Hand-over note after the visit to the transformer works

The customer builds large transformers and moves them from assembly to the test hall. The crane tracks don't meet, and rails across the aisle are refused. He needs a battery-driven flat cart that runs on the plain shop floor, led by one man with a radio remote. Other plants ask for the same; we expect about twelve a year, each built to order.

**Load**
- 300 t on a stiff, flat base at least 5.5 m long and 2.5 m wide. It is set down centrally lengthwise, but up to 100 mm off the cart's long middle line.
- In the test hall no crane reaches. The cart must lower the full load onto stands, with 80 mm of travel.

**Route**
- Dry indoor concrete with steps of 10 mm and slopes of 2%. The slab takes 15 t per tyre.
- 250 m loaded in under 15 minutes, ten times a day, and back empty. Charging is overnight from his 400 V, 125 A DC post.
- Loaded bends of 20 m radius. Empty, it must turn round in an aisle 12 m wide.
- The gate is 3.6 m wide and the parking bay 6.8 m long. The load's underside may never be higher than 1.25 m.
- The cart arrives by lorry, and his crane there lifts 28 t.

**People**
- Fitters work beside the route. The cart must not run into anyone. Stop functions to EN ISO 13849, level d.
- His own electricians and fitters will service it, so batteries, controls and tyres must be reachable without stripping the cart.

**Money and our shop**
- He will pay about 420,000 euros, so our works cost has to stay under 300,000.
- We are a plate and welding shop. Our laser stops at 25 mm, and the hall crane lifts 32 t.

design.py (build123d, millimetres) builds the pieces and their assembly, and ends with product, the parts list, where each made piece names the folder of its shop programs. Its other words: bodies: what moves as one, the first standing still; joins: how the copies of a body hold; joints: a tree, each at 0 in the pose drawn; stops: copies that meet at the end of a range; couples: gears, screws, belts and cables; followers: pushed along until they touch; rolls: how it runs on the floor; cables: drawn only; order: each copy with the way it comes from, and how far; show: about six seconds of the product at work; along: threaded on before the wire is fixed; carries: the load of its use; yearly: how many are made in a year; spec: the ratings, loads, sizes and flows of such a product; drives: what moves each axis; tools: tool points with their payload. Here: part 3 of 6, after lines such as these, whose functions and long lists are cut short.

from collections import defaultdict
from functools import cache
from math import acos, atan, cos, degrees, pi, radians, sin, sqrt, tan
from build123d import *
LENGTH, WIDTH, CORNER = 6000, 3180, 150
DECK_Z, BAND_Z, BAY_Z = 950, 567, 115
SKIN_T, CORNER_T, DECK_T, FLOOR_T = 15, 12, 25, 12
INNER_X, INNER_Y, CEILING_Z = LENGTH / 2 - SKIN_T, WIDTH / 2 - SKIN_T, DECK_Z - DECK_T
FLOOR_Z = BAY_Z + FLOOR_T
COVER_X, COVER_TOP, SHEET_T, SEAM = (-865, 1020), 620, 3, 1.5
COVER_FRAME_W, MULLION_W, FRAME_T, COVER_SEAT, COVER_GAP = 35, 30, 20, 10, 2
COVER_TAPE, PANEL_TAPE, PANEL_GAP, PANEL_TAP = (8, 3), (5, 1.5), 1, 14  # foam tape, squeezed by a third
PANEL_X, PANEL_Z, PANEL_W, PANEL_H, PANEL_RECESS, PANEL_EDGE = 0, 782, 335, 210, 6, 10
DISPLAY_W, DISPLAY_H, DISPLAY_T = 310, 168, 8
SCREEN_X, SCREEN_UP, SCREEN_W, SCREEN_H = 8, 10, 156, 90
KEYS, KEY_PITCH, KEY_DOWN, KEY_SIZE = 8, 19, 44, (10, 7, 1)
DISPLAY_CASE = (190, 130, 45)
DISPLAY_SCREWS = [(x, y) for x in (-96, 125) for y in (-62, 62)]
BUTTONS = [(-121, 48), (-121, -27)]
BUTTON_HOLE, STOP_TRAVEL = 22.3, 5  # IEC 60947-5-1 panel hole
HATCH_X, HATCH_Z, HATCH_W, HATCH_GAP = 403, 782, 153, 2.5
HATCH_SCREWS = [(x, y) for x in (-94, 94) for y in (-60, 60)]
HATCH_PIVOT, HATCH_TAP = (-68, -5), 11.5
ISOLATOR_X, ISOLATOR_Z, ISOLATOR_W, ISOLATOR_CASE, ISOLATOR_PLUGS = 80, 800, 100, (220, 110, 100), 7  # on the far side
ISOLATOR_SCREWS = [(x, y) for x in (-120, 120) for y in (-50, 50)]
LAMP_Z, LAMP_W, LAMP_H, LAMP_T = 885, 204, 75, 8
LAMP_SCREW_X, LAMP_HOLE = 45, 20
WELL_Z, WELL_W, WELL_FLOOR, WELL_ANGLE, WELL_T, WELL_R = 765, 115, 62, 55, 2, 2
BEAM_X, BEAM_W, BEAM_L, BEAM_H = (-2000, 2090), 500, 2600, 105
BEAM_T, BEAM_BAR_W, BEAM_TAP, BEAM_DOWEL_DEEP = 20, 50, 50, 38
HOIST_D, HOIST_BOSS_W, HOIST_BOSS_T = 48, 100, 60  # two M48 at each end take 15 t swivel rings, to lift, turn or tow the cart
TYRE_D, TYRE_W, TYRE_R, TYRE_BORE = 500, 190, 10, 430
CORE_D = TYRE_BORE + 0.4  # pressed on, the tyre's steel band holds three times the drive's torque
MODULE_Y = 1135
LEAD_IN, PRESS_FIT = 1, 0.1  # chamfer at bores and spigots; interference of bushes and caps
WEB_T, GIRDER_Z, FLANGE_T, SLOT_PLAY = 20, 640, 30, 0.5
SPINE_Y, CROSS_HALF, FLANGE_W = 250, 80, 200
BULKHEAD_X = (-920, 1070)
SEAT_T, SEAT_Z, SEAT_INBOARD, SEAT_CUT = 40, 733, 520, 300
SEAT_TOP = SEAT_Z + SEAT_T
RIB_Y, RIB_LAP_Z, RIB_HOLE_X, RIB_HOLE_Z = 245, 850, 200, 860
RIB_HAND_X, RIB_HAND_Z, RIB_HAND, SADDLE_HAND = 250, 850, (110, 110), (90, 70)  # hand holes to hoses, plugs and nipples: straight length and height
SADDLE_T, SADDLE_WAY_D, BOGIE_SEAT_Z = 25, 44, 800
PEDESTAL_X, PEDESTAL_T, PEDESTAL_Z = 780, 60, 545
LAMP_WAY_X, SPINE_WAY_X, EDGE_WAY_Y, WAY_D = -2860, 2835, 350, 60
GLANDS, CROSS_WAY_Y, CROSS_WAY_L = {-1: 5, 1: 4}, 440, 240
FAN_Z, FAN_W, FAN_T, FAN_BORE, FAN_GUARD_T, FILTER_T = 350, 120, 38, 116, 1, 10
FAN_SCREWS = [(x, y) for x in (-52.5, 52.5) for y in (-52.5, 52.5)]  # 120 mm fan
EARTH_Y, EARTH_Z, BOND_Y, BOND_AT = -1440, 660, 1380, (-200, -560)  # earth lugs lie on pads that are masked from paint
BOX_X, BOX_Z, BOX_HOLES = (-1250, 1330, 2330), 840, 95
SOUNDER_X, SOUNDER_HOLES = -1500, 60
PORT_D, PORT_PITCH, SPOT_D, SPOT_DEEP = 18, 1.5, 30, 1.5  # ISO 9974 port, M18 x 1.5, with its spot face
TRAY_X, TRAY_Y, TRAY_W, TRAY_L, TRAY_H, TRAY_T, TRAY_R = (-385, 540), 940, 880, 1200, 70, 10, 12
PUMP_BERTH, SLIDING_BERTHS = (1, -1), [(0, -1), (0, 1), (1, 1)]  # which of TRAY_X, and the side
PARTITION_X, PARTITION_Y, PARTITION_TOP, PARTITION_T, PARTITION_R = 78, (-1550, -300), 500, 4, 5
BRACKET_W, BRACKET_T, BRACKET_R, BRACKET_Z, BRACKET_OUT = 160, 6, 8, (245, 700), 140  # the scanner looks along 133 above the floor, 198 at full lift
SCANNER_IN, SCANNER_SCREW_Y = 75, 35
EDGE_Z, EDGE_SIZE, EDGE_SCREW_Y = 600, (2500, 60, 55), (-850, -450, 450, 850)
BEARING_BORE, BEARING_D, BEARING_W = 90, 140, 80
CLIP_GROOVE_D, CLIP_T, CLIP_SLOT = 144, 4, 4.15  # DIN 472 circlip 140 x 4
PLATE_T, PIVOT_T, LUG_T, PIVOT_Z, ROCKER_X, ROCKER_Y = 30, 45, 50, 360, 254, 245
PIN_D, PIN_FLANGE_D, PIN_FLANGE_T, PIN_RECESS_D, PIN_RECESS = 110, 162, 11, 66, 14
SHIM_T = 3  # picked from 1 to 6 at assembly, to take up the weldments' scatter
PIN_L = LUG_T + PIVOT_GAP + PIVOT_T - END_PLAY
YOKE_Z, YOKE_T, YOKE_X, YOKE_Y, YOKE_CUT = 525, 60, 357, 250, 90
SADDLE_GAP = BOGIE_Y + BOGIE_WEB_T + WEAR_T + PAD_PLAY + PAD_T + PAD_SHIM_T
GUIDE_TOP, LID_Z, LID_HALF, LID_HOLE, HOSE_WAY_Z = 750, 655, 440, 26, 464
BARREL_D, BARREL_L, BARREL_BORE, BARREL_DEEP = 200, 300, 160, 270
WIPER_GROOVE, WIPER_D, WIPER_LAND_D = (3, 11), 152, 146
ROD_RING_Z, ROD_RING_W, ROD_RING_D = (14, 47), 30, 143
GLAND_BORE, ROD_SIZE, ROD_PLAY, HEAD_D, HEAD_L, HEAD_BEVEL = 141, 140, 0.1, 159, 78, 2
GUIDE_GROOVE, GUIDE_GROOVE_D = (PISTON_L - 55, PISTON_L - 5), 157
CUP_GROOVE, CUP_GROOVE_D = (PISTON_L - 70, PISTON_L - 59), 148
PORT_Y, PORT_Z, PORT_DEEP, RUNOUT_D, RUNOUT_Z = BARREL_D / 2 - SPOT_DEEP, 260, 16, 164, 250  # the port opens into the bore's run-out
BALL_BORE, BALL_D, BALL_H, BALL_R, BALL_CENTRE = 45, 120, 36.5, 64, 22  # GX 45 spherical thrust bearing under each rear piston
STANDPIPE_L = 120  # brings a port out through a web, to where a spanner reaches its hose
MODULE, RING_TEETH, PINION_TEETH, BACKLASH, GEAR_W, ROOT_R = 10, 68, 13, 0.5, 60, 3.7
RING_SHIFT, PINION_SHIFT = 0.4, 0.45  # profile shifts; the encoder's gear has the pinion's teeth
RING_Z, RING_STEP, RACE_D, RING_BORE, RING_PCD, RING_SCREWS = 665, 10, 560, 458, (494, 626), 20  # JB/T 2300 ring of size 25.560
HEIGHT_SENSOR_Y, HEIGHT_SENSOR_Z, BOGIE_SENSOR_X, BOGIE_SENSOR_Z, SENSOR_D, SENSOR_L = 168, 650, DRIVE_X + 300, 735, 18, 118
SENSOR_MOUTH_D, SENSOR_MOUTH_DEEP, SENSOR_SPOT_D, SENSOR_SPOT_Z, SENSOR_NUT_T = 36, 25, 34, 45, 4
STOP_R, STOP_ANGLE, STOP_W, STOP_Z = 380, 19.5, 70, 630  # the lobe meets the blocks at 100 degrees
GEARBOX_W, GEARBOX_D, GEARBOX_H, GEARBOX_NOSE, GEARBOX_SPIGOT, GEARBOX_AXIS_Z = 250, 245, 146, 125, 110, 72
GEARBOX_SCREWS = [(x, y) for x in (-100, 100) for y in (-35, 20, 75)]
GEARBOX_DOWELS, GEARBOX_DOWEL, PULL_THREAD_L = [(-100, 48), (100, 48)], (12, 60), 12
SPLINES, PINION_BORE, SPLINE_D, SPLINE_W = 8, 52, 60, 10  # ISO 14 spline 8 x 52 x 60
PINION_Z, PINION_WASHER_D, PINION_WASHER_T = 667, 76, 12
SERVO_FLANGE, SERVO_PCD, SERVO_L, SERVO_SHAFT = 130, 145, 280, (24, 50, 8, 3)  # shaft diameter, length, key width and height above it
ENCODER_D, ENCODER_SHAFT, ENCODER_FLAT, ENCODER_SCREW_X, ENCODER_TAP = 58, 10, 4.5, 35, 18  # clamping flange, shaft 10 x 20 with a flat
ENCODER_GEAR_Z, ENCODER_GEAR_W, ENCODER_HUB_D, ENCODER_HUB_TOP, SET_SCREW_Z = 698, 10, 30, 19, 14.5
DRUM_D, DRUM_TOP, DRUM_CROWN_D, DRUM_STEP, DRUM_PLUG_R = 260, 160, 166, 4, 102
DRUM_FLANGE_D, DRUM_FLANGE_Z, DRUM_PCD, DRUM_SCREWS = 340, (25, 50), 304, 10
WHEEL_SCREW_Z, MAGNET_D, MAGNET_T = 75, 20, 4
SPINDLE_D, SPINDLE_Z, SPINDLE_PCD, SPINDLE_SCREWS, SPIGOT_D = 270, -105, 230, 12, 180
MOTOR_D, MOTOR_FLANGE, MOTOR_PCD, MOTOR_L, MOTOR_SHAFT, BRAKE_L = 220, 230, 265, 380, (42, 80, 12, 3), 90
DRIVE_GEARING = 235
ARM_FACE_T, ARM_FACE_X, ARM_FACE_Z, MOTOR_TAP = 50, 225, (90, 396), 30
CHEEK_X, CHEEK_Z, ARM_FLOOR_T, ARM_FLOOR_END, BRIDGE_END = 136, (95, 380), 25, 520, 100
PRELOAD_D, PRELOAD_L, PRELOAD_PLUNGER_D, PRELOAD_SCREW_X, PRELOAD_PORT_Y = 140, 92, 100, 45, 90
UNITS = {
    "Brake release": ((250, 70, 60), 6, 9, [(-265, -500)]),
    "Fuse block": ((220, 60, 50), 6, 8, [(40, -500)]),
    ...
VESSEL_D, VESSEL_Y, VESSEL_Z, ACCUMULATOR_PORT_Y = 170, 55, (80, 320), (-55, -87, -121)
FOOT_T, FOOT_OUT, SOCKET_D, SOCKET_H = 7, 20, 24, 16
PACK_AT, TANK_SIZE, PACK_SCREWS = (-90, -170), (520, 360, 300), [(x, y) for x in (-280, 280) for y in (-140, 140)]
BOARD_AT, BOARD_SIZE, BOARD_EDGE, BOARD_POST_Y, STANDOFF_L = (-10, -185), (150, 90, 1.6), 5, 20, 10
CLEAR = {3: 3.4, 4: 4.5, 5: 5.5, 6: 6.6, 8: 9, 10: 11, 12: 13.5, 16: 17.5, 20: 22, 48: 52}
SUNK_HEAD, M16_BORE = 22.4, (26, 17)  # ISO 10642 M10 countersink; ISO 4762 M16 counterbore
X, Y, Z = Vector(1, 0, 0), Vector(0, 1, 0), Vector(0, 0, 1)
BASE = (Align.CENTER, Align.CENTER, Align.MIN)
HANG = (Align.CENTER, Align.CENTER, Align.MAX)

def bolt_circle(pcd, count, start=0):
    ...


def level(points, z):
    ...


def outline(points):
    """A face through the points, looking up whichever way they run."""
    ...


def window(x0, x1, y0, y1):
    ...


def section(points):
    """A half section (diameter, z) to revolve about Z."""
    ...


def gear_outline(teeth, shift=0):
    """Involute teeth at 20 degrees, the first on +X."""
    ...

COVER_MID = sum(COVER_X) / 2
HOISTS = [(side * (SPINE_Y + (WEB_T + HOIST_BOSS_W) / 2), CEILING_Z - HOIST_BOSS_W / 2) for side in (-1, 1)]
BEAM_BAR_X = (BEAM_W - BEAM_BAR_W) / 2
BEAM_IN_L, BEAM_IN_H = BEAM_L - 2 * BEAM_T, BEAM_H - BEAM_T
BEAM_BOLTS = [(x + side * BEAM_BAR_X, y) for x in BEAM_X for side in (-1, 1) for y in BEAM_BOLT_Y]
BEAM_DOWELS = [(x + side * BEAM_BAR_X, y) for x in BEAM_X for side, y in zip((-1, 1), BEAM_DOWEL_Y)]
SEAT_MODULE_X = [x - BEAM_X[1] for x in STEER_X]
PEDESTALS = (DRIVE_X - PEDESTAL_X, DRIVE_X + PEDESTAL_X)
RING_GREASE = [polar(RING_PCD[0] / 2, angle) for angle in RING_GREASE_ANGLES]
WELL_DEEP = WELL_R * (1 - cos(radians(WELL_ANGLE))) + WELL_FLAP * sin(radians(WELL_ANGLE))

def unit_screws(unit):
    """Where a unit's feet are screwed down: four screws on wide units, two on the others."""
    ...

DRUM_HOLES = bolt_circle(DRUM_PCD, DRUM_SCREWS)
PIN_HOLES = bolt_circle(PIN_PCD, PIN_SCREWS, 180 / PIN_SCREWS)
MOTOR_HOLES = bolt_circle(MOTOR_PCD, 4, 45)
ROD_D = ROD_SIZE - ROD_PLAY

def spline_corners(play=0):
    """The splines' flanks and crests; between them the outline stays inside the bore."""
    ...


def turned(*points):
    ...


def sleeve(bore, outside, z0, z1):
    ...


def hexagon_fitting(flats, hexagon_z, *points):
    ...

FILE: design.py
@cache
def make_panel_gasket():
    length, height, (width, thickness) = PANEL_W - 4 * PANEL_EDGE, PANEL_H - 4 * PANEL_EDGE, PANEL_TAPE
    with BuildPart() as gasket:
        with BuildSketch():
            RectangleRounded(length + 2 * width, height + 2 * width, 5 + width)
            RectangleRounded(length, height, 5, mode=Mode.SUBTRACT)
        extrude(amount=thickness)
    return gasket.part


def grommet(d, plate, span=0):
    """Lines a cable way, round or slotted, in a plate that lies on z = 0."""
    with BuildPart() as liner:
        for outside, z, thickness in ((d + 4, -4, 4), (d, 0, plate), (d + 4, plate, 4)):
            with BuildSketch(Plane.XY.offset(z)):
                for across, mode in ((outside, Mode.ADD), (d - 8, Mode.SUBTRACT)):
                    SlotCenterToCenter(span, across, mode=mode) if span else Circle(across / 2, mode=mode)
            extrude(amount=thickness)
    return liner.part


@cache
def make_rib_grommet():
    return grommet(WAY_D, WEB_T)


@cache
def make_saddle_grommet():
    return grommet(SADDLE_WAY_D, SADDLE_T)


@cache
def make_edge_trim():
    return grommet(WAY_D, WEB_T, CROSS_WAY_L)


@cache
def make_rib_trim():
    return grommet(RIB_HAND[1], WEB_T, RIB_HAND[0])


@cache
def make_saddle_trim():
    return grommet(SADDLE_HAND[1], SADDLE_T, SADDLE_HAND[0])


@cache
def make_ball_washer():
    """The upper half of the thrust bearing; z = 0 is its back."""
    with BuildPart() as washer:
        with Locations((0, 0, BALL_CENTRE)):
            Sphere(BALL_R)
        Cylinder(53.5, 31, align=HANG, mode=Mode.INTERSECT)
        Hole(BALL_BORE / 2)
    return washer.part


@cache
def make_seat_washer():
    with BuildPart() as washer:
        with Locations((0, 0, -BALL_H)):
            Cylinder(BALL_D / 2, 25, align=BASE)
        with Locations((0, 0, BALL_CENTRE)):
            Sphere(BALL_R + 0.03, mode=Mode.SUBTRACT)
        Hole(69 / 2)
    return washer.part

@cache
def make_tyre():
    # Tread and steel band in one, with the bore as the core stretches it
    with BuildPart() as tyre:
        Cylinder(TYRE_D / 2, TYRE_W)
        fillet(tyre.edges().filter_by(GeomType.CIRCLE), TYRE_R)
        Hole((CORE_D - PRESS_FIT / 2) / 2)
    return tyre.part


def raceways(gap):
    """Two opposed cones, along which the rings of a hub bearing meet."""
    return [(122 + gap, -BEARING_W / 2), (108 + gap, 0), (122 + gap, BEARING_W / 2)]


@cache
def make_bearing_cone():
    return turned((BEARING_BORE, BEARING_W / 2), (BEARING_BORE, -BEARING_W / 2), *raceways(0))


@cache
def make_bearing_cup():
    return turned((BEARING_D, BEARING_W / 2), (BEARING_D, -BEARING_W / 2), *raceways(0.1))


@cache
def make_circlip():
    with BuildPart() as clip:
        with BuildSketch():
            Circle(CLIP_GROOVE_D / 2 - 0.05)
            with Locations((0, -1.5)):
                Circle(CLIP_GROOVE_D / 2 - 9, mode=Mode.SUBTRACT)
            add(window(-9, 9, -CLIP_GROOVE_D, 0), mode=Mode.SUBTRACT)
            with Locations((-14, -66.7), (14, -66.7)):
                Circle(2, mode=Mode.SUBTRACT)
        extrude(amount=CLIP_T)
    return clip.part


@cache
def make_grease_nipple():
    return hexagon_fitting(11, (0, 3), (0, -5.5), (10, -5.5), (10, 0), (4.5, 3), (4.5, 6), (6.5, 8), (4, 10), (0, 10))


@cache
def make_wiper():
    return turned((ROD_D - 1, 1), (ROD_D + 1, 1), (WIPER_LAND_D - 1, WIPER_GROOVE[0]), (WIPER_D, WIPER_GROOVE[0]), (WIPER_D, WIPER_GROOVE[1]), (ROD_D + 3, WIPER_GROOVE[1]))


@cache
def make_piston_seal():
    """Its lips open upward, to the oil."""
    bore, outside, foot, top = CUP_GROOVE_D, BARREL_BORE, CUP_GROOVE[0], CUP_GROOVE[1] - 0.3
    return turned((bore, foot), (outside, foot), (outside + 1, top), (outside - 3, top), ((bore + outside) / 2, foot + 5), (bore + 3, top), (bore - 1, top))


@cache
def make_breather():
    """It lies under the barrel's skin, so that the barrel slides through its seat."""
    with BuildPart() as breather:
        Cylinder(5, 8, align=HANG)
        with BuildSketch():
            RegularPolygon(2.5, 6, major_radius=False)
        extrude(amount=-4, mode=Mode.SUBTRACT)
    return breather.part


def split_ring(bore, outside, width):
    with BuildPart() as ring:
        with BuildSketch():
            Circle(outside / 2)
            Circle(bore / 2, mode=Mode.SUBTRACT)
            add(window(-2, 2, 0, outside), mode=Mode.SUBTRACT)
        extrude(amount=width - 0.2)
    return ring.part


@cache
def make_guide_ring():
    return split_ring(GUIDE_GROOVE_D, BARREL_BORE - 0.06, GUIDE_GROOVE[1] - GUIDE_GROOVE[0])


@cache
def make_rod_ring():
    return split_ring(ROD_SIZE, ROD_RING_D, ROD_RING_W)


@cache
def make_standpipe():
    top = STANDPIPE_L
    with BuildPart() as pipe:
        add(hexagon_fitting(27, (top - 20, top), (6, -12), (PORT_D, -12), (PORT_D, 0), (24, 0), (24, top), (6, top)))
        with Locations((0, 0, top)):
            Hole(PORT_D / 2, 14)
    return pipe.part


@cache
def make_burst_valve():
    return hexagon_fitting(24, (0, 30), (6, -11), (PORT_D, -11), (PORT_D, 42), (6, 42))


@cache
def make_hose_fitting():
    return hexagon_fitting(24, (0, 10), (6, -12), (PORT_D, -12), (PORT_D, 24), (6, 24))


@cache
def make_pressure_sensor():
    return hexagon_fitting(24, (0, 10), (0, -12), (PORT_D, -12), (PORT_D, 10), (22, 10), (22, 50), (12, 50), (12, 62), (0, 62))


@cache
def make_barrel_sensor():
    """An M18 threaded sensor with its face on z = 0 and an M12 socket behind."""
    return turned((0, 0), (SENSOR_D, 0), (SENSOR_D, 105), (12, 105), (12, SENSOR_L), (0, SENSOR_L))


@cache
def make_sensor_nut():
    return hexagon_fitting(24, (0, SENSOR_NUT_T), (SENSOR_D, 0), (22, 0), (22, SENSOR_NUT_T), (SENSOR_D, SENSOR_NUT_T))


def race(gap):
    """The V along which the slewing rings hold each other."""
    return [(RACE_D + gap, RING_STEP + 12), (RACE_D + 24 + gap, RING_STEP + 25), (RACE_D + gap, RING_STEP + 38)]


@cache
def make_ring_inner():
    top = GEAR_W + RING_STEP
    with BuildPart() as ring:
        revolve(section([(RING_BORE, top), (RING_BORE, RING_STEP), (RACE_D - 0.1, RING_STEP), *race(-0.1), (RACE_D - 0.1, top)]), axis=Axis.Z)
        with Locations(Plane.XY.offset(RING_STEP).rotated((180, 0, 0))):
            with Locations(bolt_circle(RING_PCD[0], RING_SCREWS)):
                CounterBoreHole(CLEAR[16] / 2, M16_BORE[0] / 2, M16_BORE[1])
        with Locations(level(RING_GREASE, top)):
            Hole(3, GEAR_W / 2)
    return ring.part


@cache
def make_ring_outer():
    with BuildPart() as ring:
        extrude(gear_outline(RING_TEETH, RING_SHIFT), amount=GEAR_W)
        revolve(section([(0, GEAR_W), (0, 0), (RACE_D + 0.1, 0), *race(0.1), (RACE_D + 0.1, GEAR_W)]), axis=Axis.Z, mode=Mode.SUBTRACT)
        with Locations(bolt_circle(RING_PCD[1], RING_SCREWS)):
            Hole(8, 38)
    return ring.part


SERVO_HOLES = bolt_circle(SERVO_PCD, 4, 45)
SERVO_FACE = Plane((0, GEARBOX_NOSE, GEARBOX_AXIS_Z), x_dir=X, z_dir=Y)
SHAFT_D, SHAFT_END, SHAFT_SHOULDER = 75, PINION_Z + 2 - SEAT_TOP, PINION_Z + GEAR_W - SEAT_TOP


@cache
def make_gearbox_case():
    with BuildPart() as case:
        with BuildSketch():
            RectangleRounded(GEARBOX_W, GEARBOX_W, 25)
        extrude(amount=35)
        Cylinder(GEARBOX_D / 2, GEARBOX_H, align=BASE)
        chamfer(case.edges().group_by(Axis.Z)[-1], 12)
        with BuildSketch(SERVO_FACE):
            RectangleRounded(SERVO_FLANGE, SERVO_FLANGE, 8)
        extrude(amount=-GEARBOX_NOSE / 2)
        Cylinder(GEARBOX_SPIGOT / 2, 20, align=HANG)
        with Locations((0, 0, GEARBOX_H - 20)):
            Cylinder(SHAFT_D / 2 + 0.05, GEARBOX_H, align=HANG, mode=Mode.SUBTRACT)
        with Locations(GEARBOX_SCREWS):
            Hole(8, 28)
        with Locations(GEARBOX_DOWELS):
            Hole(GEARBOX_DOWEL[0] / 2, GEARBOX_DOWEL[1] - SEAT_T + 4)
        with Locations(SERVO_FACE):
            Hole(55, 6)
            Hole(16.5, GEARBOX_NOSE)
            with Locations((0, 0, -7.9)):
                Cylinder(20.05, GEARBOX_NOSE - 7.9, align=HANG, mode=Mode.SUBTRACT)
            with Locations(SERVO_HOLES):
                Hole(4, 20)
    return case.part


@cache
def make_gearbox_output():
    with BuildPart() as shaft:
        revolve(section([(0, SHAFT_END), (PINION_BORE - 2, SHAFT_END), (PINION_BORE - 0.02, SHAFT_END + 1), (PINION_BORE - 0.02, SHAFT_SHOULDER),
                         (SHAFT_D, SHAFT_SHOULDER), (SHAFT_D, GEARBOX_H - 21), (0, GEARBOX_H - 21)]), axis=Axis.Z)
        with BuildSketch(Plane.XY.offset(SHAFT_SHOULDER)):
            add(outline(spline_corners(0.04)))
        extrude(amount=SHAFT_END + 2 - SHAFT_SHOULDER)
        with Locations((0, 0, SHAFT_END)):
            Hole(8, 38)
    return shaft.part


def keyed(shaft):
    """The bore for a motor shaft with its DIN 6885 key."""
    d, _, key_w, key_out = shaft
    with BuildSketch() as end:
        Circle(d / 2)
        add(window(0, d / 2 + key_out, -key_w / 2, key_w / 2))
    return end.sketch


@cache
def make_gearbox_input():
    tip = SHAFT_D / 2 + 0.2 - GEARBOX_NOSE
    with BuildPart() as shaft:
        revolve(section([(0, tip), (28, tip), (40, tip + 6), (40, -8), (0, -8)]), axis=Axis.Z)
        extrude(keyed(SERVO_SHAFT), amount=-2 - SERVO_SHAFT[1], mode=Mode.SUBTRACT)
    return shaft.part


def motor_case(flange, spigot, body_d, length, holes, screw, flange_t, shaft_d):
    """A flange motor's housing and stator, hollow for its rotor."""
    with BuildPart() as case:
        with BuildSketch():
            RectangleRounded(flange, flange, flange / 12)
            with Locations(holes):
                Circle(CLEAR[screw] / 2, mode=Mode.SUBTRACT)
        extrude(amount=flange_t)
        Cylinder(spigot / 2 - 0.03, 4, align=HANG)
        Cylinder(body_d / 2, length, align=BASE)
        for k in range(2, 9):  # cooling grooves
            z = k * length / 11
            revolve(section([(0.92 * body_d, z), (body_d + 1, z), (body_d + 1, z + length / 30), (0.92 * body_d, z + length / 30)]), axis=Axis.Z, mode=Mode.SUBTRACT)
        Hole(shaft_d / 2 + 0.05)
        with Locations((0, 0, 0.15 * length)):
            Cylinder(0.28 * body_d + 0.5, 0.85 * length, align=BASE, mode=Mode.SUBTRACT)
    return case.part


def motor_rotor(body_d, length, shaft, tail):
    d, out, key_w, key_out = shaft
    seat = d - 0.02  # slides into the gearbox's H7 bore; the key drives
    with BuildPart() as rotor:
        revolve(section([(0, -out), (seat, -out), (seat, 0.16 * length), (0.56 * body_d, 0.16 * length), (0.56 * body_d, 0.9 * length), (d, 0.9 * length),
                         (d, length + tail), (0, length + tail)]), axis=Axis.Z)
        extrude(Pos(0, 0, 2 - out) * window(0, d / 2 + key_out - 0.2, -key_w / 2, key_w / 2), amount=out - 12)
    return rotor.part


SERVO_D, SERVO_BODY_L = SERVO_FLANGE - 10, SERVO_L - 60
SERVO_SOCKET = (0, SERVO_D / 2 + 22, SERVO_L - 30)


@cache
def make_servo_stator():
    return motor_case(SERVO_FLANGE, 110, SERVO_D, SERVO_BODY_L, SERVO_HOLES, 8, 12, SERVO_SHAFT[0])


@cache
def make_servo_rotor():
    return motor_rotor(SERVO_D, SERVO_BODY_L, SERVO_SHAFT, 48)


@cache
def make_servo_brake():
    """The rear housing with the holding brake, the resolver and the socket of the hybrid cable."""
    with BuildPart() as brake:
        revolve(section([(SERVO_SHAFT[0] + 0.1, SERVO_BODY_L), (SERVO_D, SERVO_BODY_L), (SERVO_D, SERVO_L - 6), (SERVO_D - 12, SERVO_L),
                         (0, SERVO_L), (0, SERVO_L - 10), (SERVO_SHAFT[0] + 0.1, SERVO_L - 10)]), axis=Axis.Z)
        with Locations(Plane(SERVO_SOCKET, z_dir=Y)):
            Cylinder(SOCKET_D / 2, 30, align=HANG)
    return brake.part


@cache
def make_encoder():
    with BuildPart() as encoder:
        revolve(section([(ENCODER_SHAFT + 0.1, -15), (36, -15), (36, -5), (84, -5), (84, 0), (ENCODER_D - 0.1, 0), (ENCODER_D - 0.1, 60), (12, 60), (12, 74), (0, 74),
                         (0, 30), (ENCODER_SHAFT + 0.1, 30)]), axis=Axis.Z)
        with GridLocations(2 * ENCODER_SCREW_X, 0, 2, 1):
            Hole(CLEAR[5] / 2)
    return encoder.part


@cache
def make_encoder_shaft():
    tip = ENCODER_GEAR_Z - SEAT_Z
    with BuildPart() as shaft:
        with Locations((0, 0, tip)):
            Cylinder(ENCODER_SHAFT / 2 - 0.01, 29.9 - tip, align=BASE)
            with Locations((0, ENCODER_FLAT + 1)):
                Box(ENCODER_SHAFT, 2, ENCODER_HUB_TOP, align=BASE, mode=Mode.SUBTRACT)
    return shaft.part


NOSE = [(170, SPINDLE_Z + 40), (170, 0), (150, 0), (150, 40)]


@cache
def make_drive_spindle():
    with BuildPart() as spindle:
        revolve(section([(60.1, SPINDLE_Z - 30), (SPIGOT_D - 2, SPINDLE_Z - 30), (SPIGOT_D - 0.05, SPINDLE_Z - 29), (SPIGOT_D - 0.05, SPINDLE_Z),
                         (SPINDLE_D, SPINDLE_Z), (SPINDLE_D, NOSE[0][1]), *NOSE, (60.1, NOSE[-1][1]),
                         (60.1, 30.1), (70.1, 30.1), (70.1, 9.9), (60.1, 9.9)]), axis=Axis.Z)
        with Locations(Plane.XY.offset(SPINDLE_Z).rotated((180, 0, 0))):
            with Locations(bolt_circle(SPINDLE_PCD, SPINDLE_SCREWS)):
                Cylinder(8, 34, align=HANG, mode=Mode.SUBTRACT)
    return spindle.part


@cache
def make_drive_drum():
    """The turning gear case, with a drain plug and a level plug in its cover."""
    bore, land, plugs = [(d + 0.1, z + 0.1) for d, z in NOSE], DRUM_TOP - DRUM_STEP, [(DRUM_PLUG_R, 0), (0, DRUM_PLUG_R)]
    with BuildPart() as drum:
        revolve(section([(0, DRUM_TOP - 30), (42, DRUM_TOP - 30), (42, bore[-1][1]), *reversed(bore), (SPINDLE_D, bore[0][1]), (SPINDLE_D, DRUM_FLANGE_Z[0]),
                         (DRUM_FLANGE_D, DRUM_FLANGE_Z[0]), (DRUM_FLANGE_D, DRUM_FLANGE_Z[1]), (DRUM_D - 0.1, DRUM_FLANGE_Z[1]), (DRUM_D - 0.1, land - 5),
                         (DRUM_D - 10, land), (DRUM_CROWN_D + 6, land), (DRUM_CROWN_D, DRUM_TOP), (60, DRUM_TOP), (56, land), (30, land),
                         (30, DRUM_TOP), (0, DRUM_TOP)]), axis=Axis.Z)
        with Locations(DRUM_HOLES):
            Hole(8)
        with Locations(level(plugs, land)):
            Hole(13, 2)
        with BuildSketch(Plane.XY.offset(DRUM_TOP)):
            with Locations((0, 0), *plugs):
                RegularPolygon(6, 6, major_radius=False)
        extrude(amount=-13, mode=Mode.SUBTRACT)
    return drum.part


MOTOR_Z = SPINDLE_Z - ARM_FACE_T


@cache
def make_drive_input():
    with BuildPart() as shaft:
        revolve(section([(0, MOTOR_Z + 8), (60, MOTOR_Z + 8), (60, 10), (70, 10), (70, 30), (40, 30), (40, DRUM_TOP - 31), (0, DRUM_TOP - 31)]), axis=Axis.Z)
        extrude(Location((0, 0, MOTOR_Z), (0, 0, 180)) * keyed(MOTOR_SHAFT), amount=MOTOR_SHAFT[1] + 2, mode=Mode.SUBTRACT)
    return shaft.part


TERMINAL_Z, TERMINAL_TOP = MOTOR_L - 65, MOTOR_D / 2 + 55


@cache
def make_motor_stator():
    with BuildPart() as stator:
        add(motor_case(MOTOR_FLANGE, SPIGOT_D, MOTOR_D, MOTOR_L, MOTOR_HOLES, 12, 16, MOTOR_SHAFT[0]))
        with BuildSketch(Plane((0, TERMINAL_TOP, TERMINAL_Z), x_dir=X, z_dir=Y)):
            RectangleRounded(110, 120, 10)
        extrude(amount=-70)
        with Locations([(x, TERMINAL_TOP - 25, TERMINAL_Z + 60) for x in (-25, 25)]):
            Cylinder(16, 25, align=BASE)
    return stator.part


@cache
def make_motor_rotor():
    return motor_rotor(MOTOR_D, MOTOR_L, MOTOR_SHAFT, BRAKE_L + 30)


@cache
def make_brake_body():
    """Friction face, spring plate and coil round the disc."""
    bore = MOTOR_SHAFT[0] + 0.1
    return turned(*((d, MOTOR_L + z) for d, z in [(bore, 0), (210, 0), (210, BRAKE_L), (bore, BRAKE_L), (bore, 27.3), (184, 27.3), (184, 14.7), (bore, 14.7)]))


@cache
def make_brake_disc():
    return sleeve(MOTOR_SHAFT[0], 176, MOTOR_L + 15, MOTOR_L + 27)


@cache
def make_resolver():
    bore = MOTOR_SHAFT[0] + 0.6
    return turned(*((d, MOTOR_L + BRAKE_L + z) for d, z in [(bore, 0), (100, 0), (100, 36), (92, 40), (0, 40), (0, 32), (bore, 32)]))


PRELOAD_PORT = Plane((0, PRELOAD_PORT_Y, HOSE_WAY_Z - YOKE_Z), z_dir=Y)


@cache
def make_preload_barrel():
    with BuildPart() as body:
        Cylinder(PRELOAD_D / 2, PRELOAD_L, align=HANG)
        with Locations((0, 0, -26)):
            Cylinder(PRELOAD_PLUNGER_D / 2 + 0.05, PRELOAD_L, align=HANG, mode=Mode.SUBTRACT)
        with GridLocations(2 * PRELOAD_SCREW_X, 0, 2, 1):
            Hole(6, 24)
        with Locations(PRELOAD_PORT):
            Cylinder(SPOT_D / 2, 25, align=HANG)
            Hole(PORT_D / 2, PORT_DEEP)
    return body.part


@cache
def make_preload_plunger():
    tip = CHEEK_Z[1] + PLATE_T - YOKE_Z
    return turned((0, tip), (10, tip), (70, tip + 3), (70, tip + 6), (PRELOAD_PLUNGER_D, tip + 6), (PRELOAD_PLUNGER_D, -46), (0, -46))


def unit_socket(unit, k):
    (length, width, height), _, count, _ = UNITS[unit]
    if unit == "Accumulator":
        return 0, ACCUMULATOR_PORT_Y[k], height + SOCKET_H
    in_row = min(count, length // (SOCKET_D + 1))
    row, k = divmod(k, in_row)
    return (k - (in_row - 1) / 2) * min(length / in_row, 150), 15 - width / 2 + 40 * row if width > 100 else 0, height + SOCKET_H


@cache
def make_unit(unit):
    """A boxed unit on a foot plate, with rows of keyed plugs in their sockets. Inverters and drives have fins, the valve bank its four hand valves."""
    (length, width, height), screw, count, _ = UNITS[unit]
    with BuildPart() as case:
        with BuildSketch():
            RectangleRounded(length + 2 * FOOT_OUT, width, 4)
            with Locations(unit_screws(unit)):
                Circle(CLEAR[screw] / 2, mode=Mode.SUBTRACT)
        extrude(amount=FOOT_T)
        with BuildSketch():
            RectangleRounded(length, width, 8)
        extrude(amount=height)
        if unit in ("Inverter", "Steering drive", "Converter"):
            with Locations((0, width / 2, height)):
                with GridLocations(20, 0, length // 20 - 2, 1):
                    Box(10, 2 * width - (160 if unit == "Inverter" else 80), height / 3, align=HANG, mode=Mode.SUBTRACT)
        if unit == "Valve bank":
            with Locations(Plane((0, -width / 2, height - 30), x_dir=X, z_dir=-Y)):
                with GridLocations(length / 5, 0, 4, 1):
                    Cylinder(15, 25, align=BASE)
        with Locations([unit_socket(unit, k) for k in range(count)]):
            Cylinder(SOCKET_D / 2, SOCKET_H, align=HANG)
    return case.part


@cache
def make_accumulator():
    """The vessel on its safety block, which has the inlet, the outlet and a port for the pressure sensor."""
    with BuildPart() as vessel:
        Cylinder(VESSEL_D / 2, VESSEL_Z[1] - VESSEL_Z[0], align=BASE)
        fillet(vessel.edges().filter_by(GeomType.CIRCLE), 0.35 * VESSEL_D)
        Cylinder(20, VESSEL_Z[0], align=HANG)
    with BuildPart() as accumulator:
        add(make_unit("Accumulator"))
        with Locations((0, VESSEL_Y, VESSEL_Z[0])):
            add(vessel.part)
        with Locations(unit_socket("Accumulator", 2)):
            Hole(PORT_D / 2, PORT_DEEP)
    return accumulator.part


PUMP_AXIS = Plane((0, TANK_SIZE[1] / 2, 155), x_dir=X, z_dir=Y)
PACK_OUTLET, PACK_RETURN = (-180, 100, TANK_SIZE[2] + 30), (180, 100, TANK_SIZE[2] + 90)
PUMP_HOLES = bolt_circle(250, 4, 45)
PACK_SOCKET = (0, TANK_SIZE[1] / 2 + 300, 315)


@cache
def make_oil_tank():
    """The tank with the pump inside, and the filler, the pressure port and the return filter on its lid."""
    length, width, height = TANK_SIZE
    with BuildPart() as tank:
        with BuildSketch():
            RectangleRounded(length + 80, width, 10)
            with Locations(PACK_SCREWS):
                Circle(CLEAR[8] / 2, mode=Mode.SUBTRACT)
        extrude(amount=FOOT_T)
        with BuildSketch():
            RectangleRounded(length, width, 25)
        extrude(amount=height)
        for d, top in ((30, PACK_OUTLET), (90, PACK_RETURN), (70, (0, -110, height + 50))):
            with Locations(top):
                Cylinder(d / 2, top[2] - height, align=HANG)
        with Locations(PUMP_AXIS):
            Hole(90, 20)
            with Locations(PUMP_HOLES):
                Hole(6, 25)
    return tank.part


@cache
def make_pump_motor():
    with BuildPart() as motor:
        with Locations(PUMP_AXIS):
            Cylinder(90, 20, align=HANG)
            Cylinder(142, 16, align=BASE)
            with Locations(PUMP_HOLES):
                Hole(CLEAR[12] / 2)
            Cylinder(95, 400, align=BASE)
            with PolarLocations(95, 16):
                Box(24, 6, 360, align=BASE)
        with Locations(PACK_SOCKET):
            Box(100, 100, 70, align=HANG)
    return motor.part


BOX_SOCKETS = [(x, y, 44) for y in (-16, 16) for x in (-60, -20, 20, 60)]


@cache
def make_input_box():
    with BuildPart() as box:
        with BuildSketch():
            RectangleRounded(2 * BOX_HOLES + 20, 64, 6)
            with GridLocations(2 * BOX_HOLES, 0, 2, 1):
                Circle(CLEAR[6] / 2, mode=Mode.SUBTRACT)
        extrude(amount=FOOT_T)
        with BuildSketch():
            RectangleRounded(2 * BOX_HOLES - 20, 64, 6)
        extrude(amount=32)
        with Locations(BOX_SOCKETS):
            Cylinder(7, 12, align=HANG)
    return box.part


@cache
def make_fan_frame():
    """The inlet lies on z = 0; four struts at the outlet carry the motor."""
    with BuildPart() as frame:
        with BuildSketch():
            RectangleRounded(FAN_W, FAN_W, 6)
            Circle(FAN_BORE / 2, mode=Mode.SUBTRACT)
            with Locations(FAN_SCREWS):
                Circle(4.3 / 2, mode=Mode.SUBTRACT)
        extrude(amount=FAN_T)
        with Locations((0, 0, FAN_T)):
            Cylinder(27, 4.5, align=HANG)
            Cylinder(4, FAN_T - 6, align=HANG)
            with PolarLocations(0, 2, angular_range=180):
                Box(FAN_W, 5, 4.5, align=HANG)
    return frame.part


@cache
def make_fan_rotor():
    with BuildPart() as rotor:
        with Locations((0, 0, 17)):
            with PolarLocations(38, 5):
                Box(30, 34, 2, rotation=(40, 0, 0))
            Cylinder(27, 32)
        with Locations((0, 0, 5.9)):
            Cylinder(4.05, FAN_T, align=BASE, mode=Mode.SUBTRACT)
    return rotor.part


def grille(thickness):
    """Its slots are too narrow for a finger."""
    with BuildPart() as plate:
        with BuildSketch():
            RectangleRounded(FAN_W + 5, FAN_W + 5, 6)
            with GridLocations(0, 9, 1, 11):
                Rectangle(92, 6, mode=Mode.SUBTRACT)
            with Locations(FAN_SCREWS):
                Circle(CLEAR[4] / 2, mode=Mode.SUBTRACT)
        extrude(amount=thickness)
    return plate.part


@cache
def make_vent_filter():
    return grille(FILTER_T)  # without its mat


@cache
def make_fan_guard():
    return grille(FAN_GUARD_T)


EARTH_BARREL = (32, 0, 4.5)


@cache
def make_earth_lug():
    with BuildPart() as lug:
        with BuildSketch():
            Circle(8)
            add(window(0, 16, -4, 4))
            Circle(4.2, mode=Mode.SUBTRACT)
        extrude(amount=2)
        with Locations(Plane(EARTH_BARREL, z_dir=X)):
            Cylinder(4.4, 18, align=HANG)
    return lug.part


ISOLATOR_FLOOR = -SKIN_T - 25


def isolator_socket(k):
    length, height, depth = ISOLATOR_CASE
    return Plane(((k - (ISOLATOR_PLUGS - 1) / 2) * length / ISOLATOR_PLUGS, -height / 2 - SOCKET_H, 30 - SKIN_T - depth), x_dir=X, z_dir=-Y)


@cache
def make_isolator():
    """Behind the side plate, whose face is z = 0, with a cup for its handle and its plugs below."""
    with BuildPart() as case:
        with Locations((0, 0, -SKIN_T)):
            Box(260, 130, 4, align=HANG)
            Box(*ISOLATOR_CASE, align=HANG)
            Box(ISOLATOR_W, ISOLATOR_W, -SKIN_T - ISOLATOR_FLOOR, align=HANG, mode=Mode.SUBTRACT)
        with Locations((0, 0, ISOLATOR_FLOOR)):
            Hole(10.05, 30.1)
        with Locations(ISOLATOR_SCREWS):
            Hole(CLEAR[5] / 2)
        with Locations([isolator_socket(k) for k in range(ISOLATOR_PLUGS)]):
            Cylinder(SOCKET_D / 2, SOCKET_H, align=HANG)
    return case.part


@cache
def make_isolator_handle():
    with BuildPart() as handle:
        with BuildSketch(Plane.XY.offset(ISOLATOR_FLOOR + 0.1)):
            SlotOverall(76, 18, rotation=90)
        extrude(amount=-ISOLATOR_FLOOR - 3)
        with Locations((0, 0, ISOLATOR_FLOOR + 0.1)):
            Cylinder(32, 8, align=BASE)
            Cylinder(10, 30.1, align=HANG)
    return handle.part


@cache
def make_cable_gland():
    # without the insert that grips and seals the cable
    return hexagon_fitting(36, (0, 7), (23, -14), (32, -14), (32, 7), (35, 7), (35, 26), (29, 32), (23, 32))


@cache
def make_standoff():
    with BuildPart() as standoff:
        with BuildSketch():
            RegularPolygon(3.5, 6, major_radius=False)
        extrude(amount=STANDOFF_L)
        Cylinder(2, 6, align=HANG)
        with Locations((0, 0, STANDOFF_L)):
            Hole(2, 8)
    return standoff.part


@cache
def make_lamp():
    with BuildPart() as lamp:
        with BuildSketch():
            RectangleRounded(LAMP_W, LAMP_H, 12)
        extrude(amount=LAMP_T)
        fillet(lamp.edges().group_by(Axis.Z)[-1], 4)
        Cylinder(7, CORNER_T + 10, align=HANG)
        with GridLocations(2 * LAMP_SCREW_X, 0, 2, 1):
            Cylinder(2, 6, align=BASE, mode=Mode.SUBTRACT)
    return lamp.part


@cache
def make_stop_body():
    """The collar with its yellow plate, and the threaded neck."""
    return turned((0, -13), (22, -13), (22, 0), (60, 0), (60, 1.5), (29.5, 1.5), (29.5, 11), (18.3, 11), (18.3, -2), (0, -2))


@cache
def make_stop_head():
    with BuildPart() as head:
        revolve(section([(0, STOP_TRAVEL - 2), (18, STOP_TRAVEL - 2), (18, 18), (40, 18), (40, WELL_DEEP), (0, WELL_DEEP)]), axis=Axis.Z)
        fillet(head.edges().group_by(Axis.Z)[-1], 9)
    return head.part


@cache
def make_stop_contacts():
    """The fixing ring with its two contact blocks."""
    with BuildPart() as contacts:
        with Locations((0, 0, -WELL_T)):
            Box(29.5, 29.5, 17, align=HANG)
            Hole(11, 13)
        with Locations((0, 0, -WELL_T - 17)):
            with GridLocations(10, 0, 2, 1):
                Box(9.7, 38, 34, align=HANG)
    return contacts.part


@cache
def make_panel_nut():
    return hexagon_fitting(27, (-6, 0), (22, -6), (25, -6), (25, 0), (22, 0))


@cache
def make_button():
    return turned((0, -45), (16, -45), (16, -24), (22, -24), (22, 0), (28, 0), (27, 2), (21, 2), (20, 4), (0, 4))


@cache
def make_display_case():
    with BuildPart() as case:
        with BuildSketch():
            RectangleRounded(DISPLAY_W, DISPLAY_H, 10)
        extrude(amount=DISPLAY_T)
        chamfer(case.edges().group_by(Axis.Z)[-1], 1.5)
        with Locations((SCREEN_X, 0)):
            Box(*DISPLAY_CASE, align=HANG)
            with Locations((0, 0, DISPLAY_T)):
                Box(212, DISPLAY_H - 10, 0.5, align=HANG, mode=Mode.SUBTRACT)  # the front foil's recess
            with Locations((0, SCREEN_UP, DISPLAY_T)):
                Box(SCREEN_W, SCREEN_H, 3, align=HANG, mode=Mode.SUBTRACT)
            with Locations((0, -KEY_DOWN, DISPLAY_T)):
                with GridLocations(KEY_PITCH, 0, KEYS, 1):
                    Box(*KEY_SIZE)
            with Locations((0, 0, -DISPLAY_CASE[2])):
                Cylinder(7, 12, align=HANG)
        with Locations(BUTTONS):
            Hole(BUTTON_HOLE / 2)
        with Locations(DISPLAY_SCREWS):
            Cylinder(2, 6, align=BASE, mode=Mode.SUBTRACT)
    return case.part


@cache
def make_display_glass():
    with BuildPart() as glass:
        Box(SCREEN_W, SCREEN_H, 2, align=BASE)
    return glass.part


HINGE_HALF, HATCH_DEEP = 50, 75
HINGE_PLANE = Plane((HATCH_PIVOT[0], 0, HATCH_PIVOT[1]), x_dir=X, z_dir=Y)


@cache
def make_hatch_housing():
    """The pocket behind the side plate, whose face is z = 0, with two hinge lugs and the latch post."""
    with BuildPart() as housing:
        with Locations((0, 0, -SKIN_T)):
            Box(210, 180, 4, align=HANG)
            Box(HATCH_W + 8, HATCH_W + 8, HATCH_DEEP, align=HANG)
            Box(HATCH_W, HATCH_W, HATCH_DEEP - 4, align=HANG, mode=Mode.SUBTRACT)
        with Locations(HATCH_SCREWS):
            Hole(CLEAR[5] / 2)
        with Locations([(HATCH_PIVOT[0], side * (HINGE_HALF + 5.2), HATCH_PIVOT[1] + 1.5) for side in (-1, 1)]):
            Box(3, 10, SKIN_T + HATCH_DEEP + HATCH_PIVOT[1], align=HANG)
        with Locations(HINGE_PLANE):
            Cylinder(1.45, 2 * HINGE_HALF + 4)
        with Locations((62, 0, -SHEET_T)):
            Cylinder(5, SKIN_T + HATCH_DEEP - SHEET_T, align=HANG)
    return housing.part


@cache
def make_hatch_door():
    with BuildPart() as door:
        with BuildSketch():
            RectangleRounded(HATCH_W - 2 * HATCH_GAP, HATCH_W - 2 * HATCH_GAP, 3)
        extrude(amount=-SHEET_T)
        with Locations(HINGE_PLANE):
            Cylinder(3.5, 2 * HINGE_HALF)
            Cylinder(1.5, 2 * HINGE_HALF, mode=Mode.SUBTRACT)
    return door.part


@cache
def make_charging_inlet():
    with BuildPart() as inlet:
        Cylinder(40, 45, align=BASE)
        with Locations((0, 0, 45)):
            with Locations((-17, 0), (17, 0)):
                Hole(12, 35)
            with Locations((0, -24), (-14, 23), (0, 27), (14, 23)):
                Hole(5, 30)
    return inlet.part


@cache
def make_scanner():
    """It hangs by its base, with the window all round below."""
    with BuildPart() as scanner:
        with BuildSketch():
            RectangleRounded(110, 110, 20)
        extrude(amount=-85)
        with Locations((0, 0, -85)):
            Cone(38, 50, 55, align=HANG)
        with GridLocations(0, 2 * SCANNER_SCREW_Y, 1, 2):
            Hole(3, 14)
        with Locations(Plane((-55, 0, -30), z_dir=-X)):
            Cylinder(7, 14, align=BASE)
    return scanner.part


@cache
def make_contact_edge():
    length, width, height = EDGE_SIZE
    with BuildPart() as edge:
        Box(length, width, height, align=BASE)
        fillet(edge.edges().filter_by(Axis.X).group_by(Axis.Z)[-1], 0.4 * width)
        with Locations([(y, 0) for y in EDGE_SCREW_Y]):
            Hole(3, 13)
    return edge.part


AERIAL_STUD, AERIAL_H = 30, 15


@cache
def make_aerial():
    """A puck on a threaded stud, through which its lead passes. It is lower than the contact edge when that is pressed flat."""
    with BuildPart() as aerial:
        revolve(section([(0, -AERIAL_STUD), (16, -AERIAL_STUD), (16, 0), (80, 0), (76, AERIAL_H), (0, AERIAL_H)]), axis=Axis.Z)
        fillet(aerial.edges().group_by(Axis.Z)[-1], 6)
    return aerial.part


@cache
def make_aerial_nut():
    return hexagon_fitting(22, (0, 5), (16, 0), (20, 0), (20, 5), (16, 5))


SOUNDER_SOCKET = Plane((0, 0, 82), x_dir=X, z_dir=Z)


@cache
def make_sounder():
    with BuildPart() as sounder:
        with BuildSketch():
            SlotCenterToCenter(2 * SOUNDER_HOLES, 24)
            with GridLocations(2 * SOUNDER_HOLES, 0, 2, 1):
                Circle(CLEAR[6] / 2, mode=Mode.SUBTRACT)
        extrude(amount=FOOT_T)
        Cylinder(45, 70, align=BASE)
        revolve(section([(30, 70), (30, 40), (50, 40), (80, 70)]), axis=Axis.Z, mode=Mode.SUBTRACT)  # the horn's mouth
        with Locations(SOUNDER_SOCKET):
            Cylinder(7, 12, align=HANG)
    return sounder.part


# ---------------------------------------------------------------- where each copy stands, and the order of assembly

PLACES, BODIES, JOINS, JOINTS, STOPS, COUPLES, FOLLOWERS, DRIVES, ROLLING, ORDER = defaultdict(list), {"frame": []}, [], [], [], [], [], [], [], []
WORLD, QUARTER_TURN, HALF_TURN = Location(), Rot(0, 0, 90), Rot(0, 0, 180)
SIDES = {"near": -1, "far": 1}


def at(x=0, y=0, z=0, up=Z, along=X):
    return Location(Plane((x, y, z), x_dir=along, z_dir=up))


def lengthwise(y, thickness, x=0):
    """For a plate that stands along the cart, centred on y."""
    return at(x, y + thickness / 2, up=-Y)


def crosswise(x, thickness):
    return at(x - thickness / 2, up=X, along=Y)


def inboard(x, side):
    """The frame of a module, with +Y toward the cart's middle."""
    return Pos(x, side * MODULE_Y) * (HALF_TURN if side > 0 else WORLD)


def point(place, *xyz):
    return [round(v, 3) for v in (place * Pos(*xyz)).position]


def way(place, direction):
    return [round(v, 6) for v in (place * Pos(direction)).position - place.position]


def put(piece, place, body="frame"):
    PLACES[piece].append(place)
    BODIES.setdefault(body, []).append(f"{piece}-{len(PLACES[piece])}")
    return BODIES[body][-1]


def fit(steps, copies, place=None, direction=None, travel=0, **more):
    """One step: the copies come from that direction of the place."""
    copies = [copies] if isinstance(copies, str) else copies
    steps.append({"put": copies, **({"from": way(place, direction), "travel": travel} if travel else {}), **more})
    return copies[0] if len(copies) == 1 else copies


def group(name, steps):
    ORDER.append({"group": name, "steps": steps})
    return "@" + name


def join(kind, copies, *others):
    JOINS.extend([copy, other, kind] for copy in ([copies] if isinstance(copies, str) else copies) for other in others)


def screw_down(steps, size, place, holes, body="frame", kind="Screw", further=()):
    """Screws whose heads bear on the place's z = 0; further: their way out of a corner."""
    screws, out = [put(f"{kind} {size}", place * Pos(x, y), body) for x, y in holes], int(size.split("x")[1]) + 5
    return fit(steps, screws, path=[way(place, out * Z), *further]) if further else fit(steps, screws, place, Z, out)


def joint(name, kind, on, place, axis, **more):
    JOINTS.append({"name": name, "type": kind, "on": on, "moves": name, "at": point(place, 0, 0, 0), "axis": way(place, axis), **more})

def weld_in(piece, places, direction, travel, *others):
    copies = [put(piece, place) for place in places]
    fit(ORDER, copies, WORLD, direction, travel)
    join("weld", copies, *others)
    return copies


def lay_frame():
    """MAG welded upside down on the deck."""
    deck = fit(ORDER, put("Deck", Pos(0, 0, CEILING_Z)))
    spines = weld_in("Spine web", [lengthwise(s * SPINE_Y, WEB_T) for s in (-1, 1)], -Z, 300, deck)
    ribs = weld_in("Seat rib", [lengthwise(s * (MODULE_Y + y), WEB_T, BEAM_X[1]) for s in (-1, 1) for y in (-RIB_Y, RIB_Y)], -Z, 300, deck)
    offset = SADDLE_GAP + SADDLE_T / 2
    saddles = weld_in("Saddle web", [lengthwise(s * (MODULE_Y + y), SADDLE_T) for s in (-1, 1) for y in (-offset, offset)], -Z, 400, deck)
    fronts = weld_in("Front cross web", [crosswise(BEAM_X[1] + x, WEB_T) for x in (-CROSS_HALF, CROSS_HALF)], -Z, 300, deck, *spines, *ribs)
    rears = weld_in("Rear cross web", [crosswise(BEAM_X[0] + x, WEB_T) for x in (-CROSS_HALF, CROSS_HALF)], -Z, 400, deck, *spines, saddles[0], saddles[2])
    braces = {}
    for k, side in enumerate((-1, 1)):
        pair, front = saddles[2 * k:2 * k + 2], inboard(BEAM_X[1], side)
        diaphragms = weld_in("Diaphragm", [Pos(0, side * MODULE_Y) * crosswise(x, PLATE_T) for x in (BEAM_X[0] - CROSS_HALF, BEAM_X[0] + CROSS_HALF, *PEDESTALS)], -Z, 400, *pair)
        gusset = weld_in("Gusset", [Pos(BEAM_X[0], 0) * Rot(0, 0, 90 - 90 * side) * crosswise(0, WEB_T)], -Z, 400, deck, pair[1])
        for turn, saddle in zip((WORLD, HALF_TURN), pair):
            backs = weld_in("Pedestal rib", [inboard(x, side) * turn * crosswise(0, PEDESTAL_T) for x in PEDESTALS], -Z, 400, deck, saddle)
        weld_in("Bogie seat", [Pos(0, side * MODULE_Y, BOGIE_SEAT_Z)], -Z, 320, *pair, *diaphragms)
        seat = weld_in("Steering seat", [front * Pos(0, 0, SEAT_Z)], side * Y, 1000, *fronts, *ribs[2 * k:2 * k + 2])
        braces[side] = gusset + backs + seat
        weld_in("Stop block", [front * Pos(x, 0) * Rot(0, 0, angle) * crosswise(STOP_R, SEAT_T) for x in SEAT_MODULE_X for angle in (STOP_ANGLE, 180 - STOP_ANGLE)], -Z, 130, *seat)
    weld_in("Front flange", [Pos(BEAM_X[1], 0, GIRDER_Z - FLANGE_T)], -Z, 60, *fronts)
    weld_in("Rear flange", [Pos(BEAM_X[0], 0, GIRDER_Z - FLANGE_T)], -Z, 120, *rears)
    bulkheads = [weld_in(piece, [crosswise(x, WEB_T)], -Z, 400, deck, *spines)[0] for piece, x in zip(("Rear bulkhead", "Front bulkhead"), BULKHEAD_X)]
    join("weld", saddles, bulkheads[0])
    weld_in("Spine flange", [Pos(sum(BULKHEAD_X) / 2, 0, GIRDER_Z - FLANGE_T)], -Z, 530, *spines)
    floor = weld_in("Bay floor", [Pos(0, 0, BAY_Z)], -Z, 30, *bulkheads)
    weld_in("Partition", [at(PARTITION_X, PARTITION_Y[1], FLOOR_Z, -Y)], -Y, 1300, *floor, bulkheads[1])
    for k, side in SLIDING_BERTHS:
        weld_in("Tray sill", [tray_place(k, side) * at(0, -TRAY_L / 2, 0, Y, -X)], side * Y, 100, *floor)
    ends, sides = {}, {}
    for end, turn in ((1, WORLD), (-1, HALF_TURN)):
        bosses = [weld_in("Hoist boss", [turn * at(INNER_X - HOIST_BOSS_T, y, z, X, Y)], end * X, 80, deck, spines[end * y > 0])[0] for y, z in HOISTS]
        ends[end] = weld_in("End plate", [turn * at(INNER_X, up=X, along=Y)], end * X, 30, deck, *spines, *bosses, *(ribs if end > 0 else saddles))[0]
        weld_in("Scanner bracket", [turn * Pos(INNER_X, 0, BRACKET_Z[0])], -Z, 400, ends[end])
    for piece, side in (("Near side", -1), ("Far side", 1)):
        sides[side] = weld_in(piece, [lengthwise(side * (INNER_Y + SKIN_T / 2), SKIN_T)], side * Y, 30, deck, *bulkheads, *floor, *fronts, *braces[side])[0]
        weld_in("Cover frame", [doorway(side) * Pos(0, 0, -FRAME_T)], side * Y, 40, sides[side], *floor)
    weld_in("Panel frame", [PANEL_SEAT * Pos(0, 0, -FRAME_T)], -Y, 40, sides[-1])
    for (end, side), face in CORNERS.items():
        out = Vector(way(face, Z))
        corner = weld_in("Corner plate", [face * Rot(0, 180, 0)], out, 30, ends[end], sides[side])
        weld_in("Stop well", [face * Pos(0, WELL_Z, -WELL_DEEP)], out, 50, *corner)


def tray_place(k, side):
    """On the bay's floor, with -Y toward the doorway."""
    return Pos(TRAY_X[k], side * TRAY_Y, FLOOR_Z) * (HALF_TURN if side > 0 else WORLD)


def doorway(side):
    """The face of a cover's frame."""
    return Pos(COVER_MID, 0) * (HALF_TURN if side > 0 else WORLD) * at(0, -INNER_Y - COVER_SEAT, up=-Y)


PANEL = at(PANEL_X, PANEL_RECESS - WIDTH / 2, PANEL_Z, -Y)
PANEL_SEAT = PANEL * Pos(0, 0, -SHEET_T - PANEL_GAP)
HATCH, ISOLATOR = at(HATCH_X, -WIDTH / 2, HATCH_Z, -Y), at(ISOLATOR_X, WIDTH / 2, ISOLATOR_Z, Y, -X)
FAN, EARTH = at(BULKHEAD_X[1] - WEB_T / 2, 0, FAN_Z, -X, Y), at(BULKHEAD_X[1] - WEB_T / 2, EARTH_Y, EARTH_Z, -X, Z)
CORNERS = {(end, side): at(end * (LENGTH - CORNER) / 2, side * (WIDTH - CORNER) / 2, 0, (end, side, 0), (-side, end, 0)) for end in (-1, 1) for side in (-1, 1)}


def lay_beams():
    """The dowel holes are reamed through deck and beam together, once the beam is screwed down."""
    for k, x in enumerate(BEAM_X):
        beam, steps = Pos(x, 0, DECK_Z), []
        top = fit(steps, put("Beam top", beam * Pos(0, 0, BEAM_IN_H)))
        for piece, offset in (("Beam rib", (CROSS_HALF, 0)), ("Beam bar", (BEAM_BAR_X, 0)), ("Beam end", (0, (BEAM_L - BEAM_T) / 2))):
            join("weld", fit(steps, [put(piece, beam * turn * Pos(*offset)) for turn in (WORLD, HALF_TURN)], WORLD, -Z, 100), top)
        fit(ORDER, group(f"beam {k + 1}", steps), WORLD, Z, 40)
    screw_down(ORDER, "M20x60", at(0, 0, CEILING_Z, -Z), [(x, -y) for x, y in BEAM_BOLTS])
    join("press", fit(ORDER, [put("Dowel", Pos(x, y, CEILING_Z)) for x, y in BEAM_DOWELS], WORLD, -Z, 60), "Deck-1")


def lay_wheel(name, rocker, place):
    """An idler with its tyre and bearing, built aside."""
    steps = []
    hub = fit(steps, put("Wheel core", place, name))
    tyre = fit(steps, put("Tyre", place, name), place, Z, 200)
    cup, _ = fit(steps, [put("Bearing cup", place, name), put("Bearing cone", place, rocker)], place, Z, 140)
    join("snap", fit(steps, put("Circlip", place * Pos(0, 0, BEARING_W / 2), name), place, Z, 60), hub)
    join("press", [tyre, cup], hub)
    joint(name, "hinge", rocker, Pos(place.position), Y)
    ROLLING.append([name, tyre])
    return group(name, steps), hub


def lay_drive(steps, name, carrier, wheel, motor_way, screw_way=(), covered=False):
    """A planetary gearbox goes onto one face of a plate, and its motor onto the other. The wheel goes onto the gearbox last."""
    rotor, motor, aside, drop = f"{name} rotor", wheel * at(0, 0, MOTOR_Z, -Z, -X), [], [0, 0, -520]
    joint(name, "hinge", carrier, Pos(wheel.position), Y)
    joint(rotor, "hinge", carrier, Pos(motor.position), Y)
    _, drum, sun = fit(steps, [put("Drive spindle", wheel, carrier), put("Drive drum", wheel, name), put("Drive input", wheel, rotor)], path=[way(wheel, 60 * Z), drop])
    screw_down(steps, "M16x60", motor * Pos(0, 0, -M16_BORE[1]), bolt_circle(SPINDLE_PCD, SPINDLE_SCREWS), carrier, further=screw_way)
    parts = ("Motor stator", carrier), ("Motor rotor", rotor), ("Brake body", carrier), ("Brake disc", rotor), ("Resolver", carrier)
    stator, shaft, *_ = fit(steps, [put(piece, motor, body) for piece, body in parts], path=[way(motor, leg) for leg in motor_way])
    screw_down(steps, "M12x35", motor * Pos(0, 0, 16), MOTOR_HOLES, carrier, further=screw_way)
    core = fit(aside, put("Drive core", wheel, name))
    tyre = fit(aside, put("Tyre", wheel, name), wheel, Z, 200)
    join("press", tyre, core)
    fit(steps, group(f"{name} wheel", aside), path=[way(wheel, (DRUM_TOP + TYRE_W / 2 + 3) * Z), drop])
    screws = screw_down(steps, "M16x50", wheel * Pos(0, 0, WHEEL_SCREW_Z), DRUM_HOLES, name, further=[way(wheel, (DRUM_TOP - WHEEL_SCREW_Z) * Z), drop])
    if covered:
        aside, face = [], wheel * Pos(0, 0, TYRE_W / 2)
        cover = fit(aside, put("Drive cover", face, name))
        magnets = fit(aside, [put("Cover magnet", face * Pos(x, y, -MAGNET_T), name) for x, y in DRUM_HOLES[::2]], wheel, -Z, 10)
        join("glue", magnets, cover)
        for magnet, screw in zip(magnets, screws[::2]):
            join("magnet", magnet, screw)
        fit(steps, group(f"{name} cover", aside), wheel, Z, 80)
    COUPLES.append({"follows": rotor, "drive": name, "ratio": -DRIVE_GEARING, "between": [sun, drum], "unit": True})
    # 70 N m at 3000 rpm, 90% through the three planetary stages
    DRIVES.append({"joint": name, "by": [stator, shaft], "rated": 14800, "peak": 22000, "speed": 76, "brake": True})
    ROLLING.append([name, tyre])


def pin_in(places, body, *further):
    """Flanged pivot pins, each with its shim, its screws and a grease nipple."""
    for place in places:
        fit(ORDER, put("Pivot shim", place * Pos(0, 0, -LUG_T - SHIM_T), body), WORLD, -Z, 400)
        fit(ORDER, put("Pivot pin", place, body), path=[way(place, (PIN_L + 5) * Z), *further])
        screw_down(ORDER, "M10x30", place * Pos(0, 0, PIN_FLANGE_T), PIN_HOLES, body, "Sunk screw")
        fit(ORDER, put("Grease nipple", place * Pos(0, 0, PIN_FLANGE_T - PIN_RECESS), body), place, Z, 25)
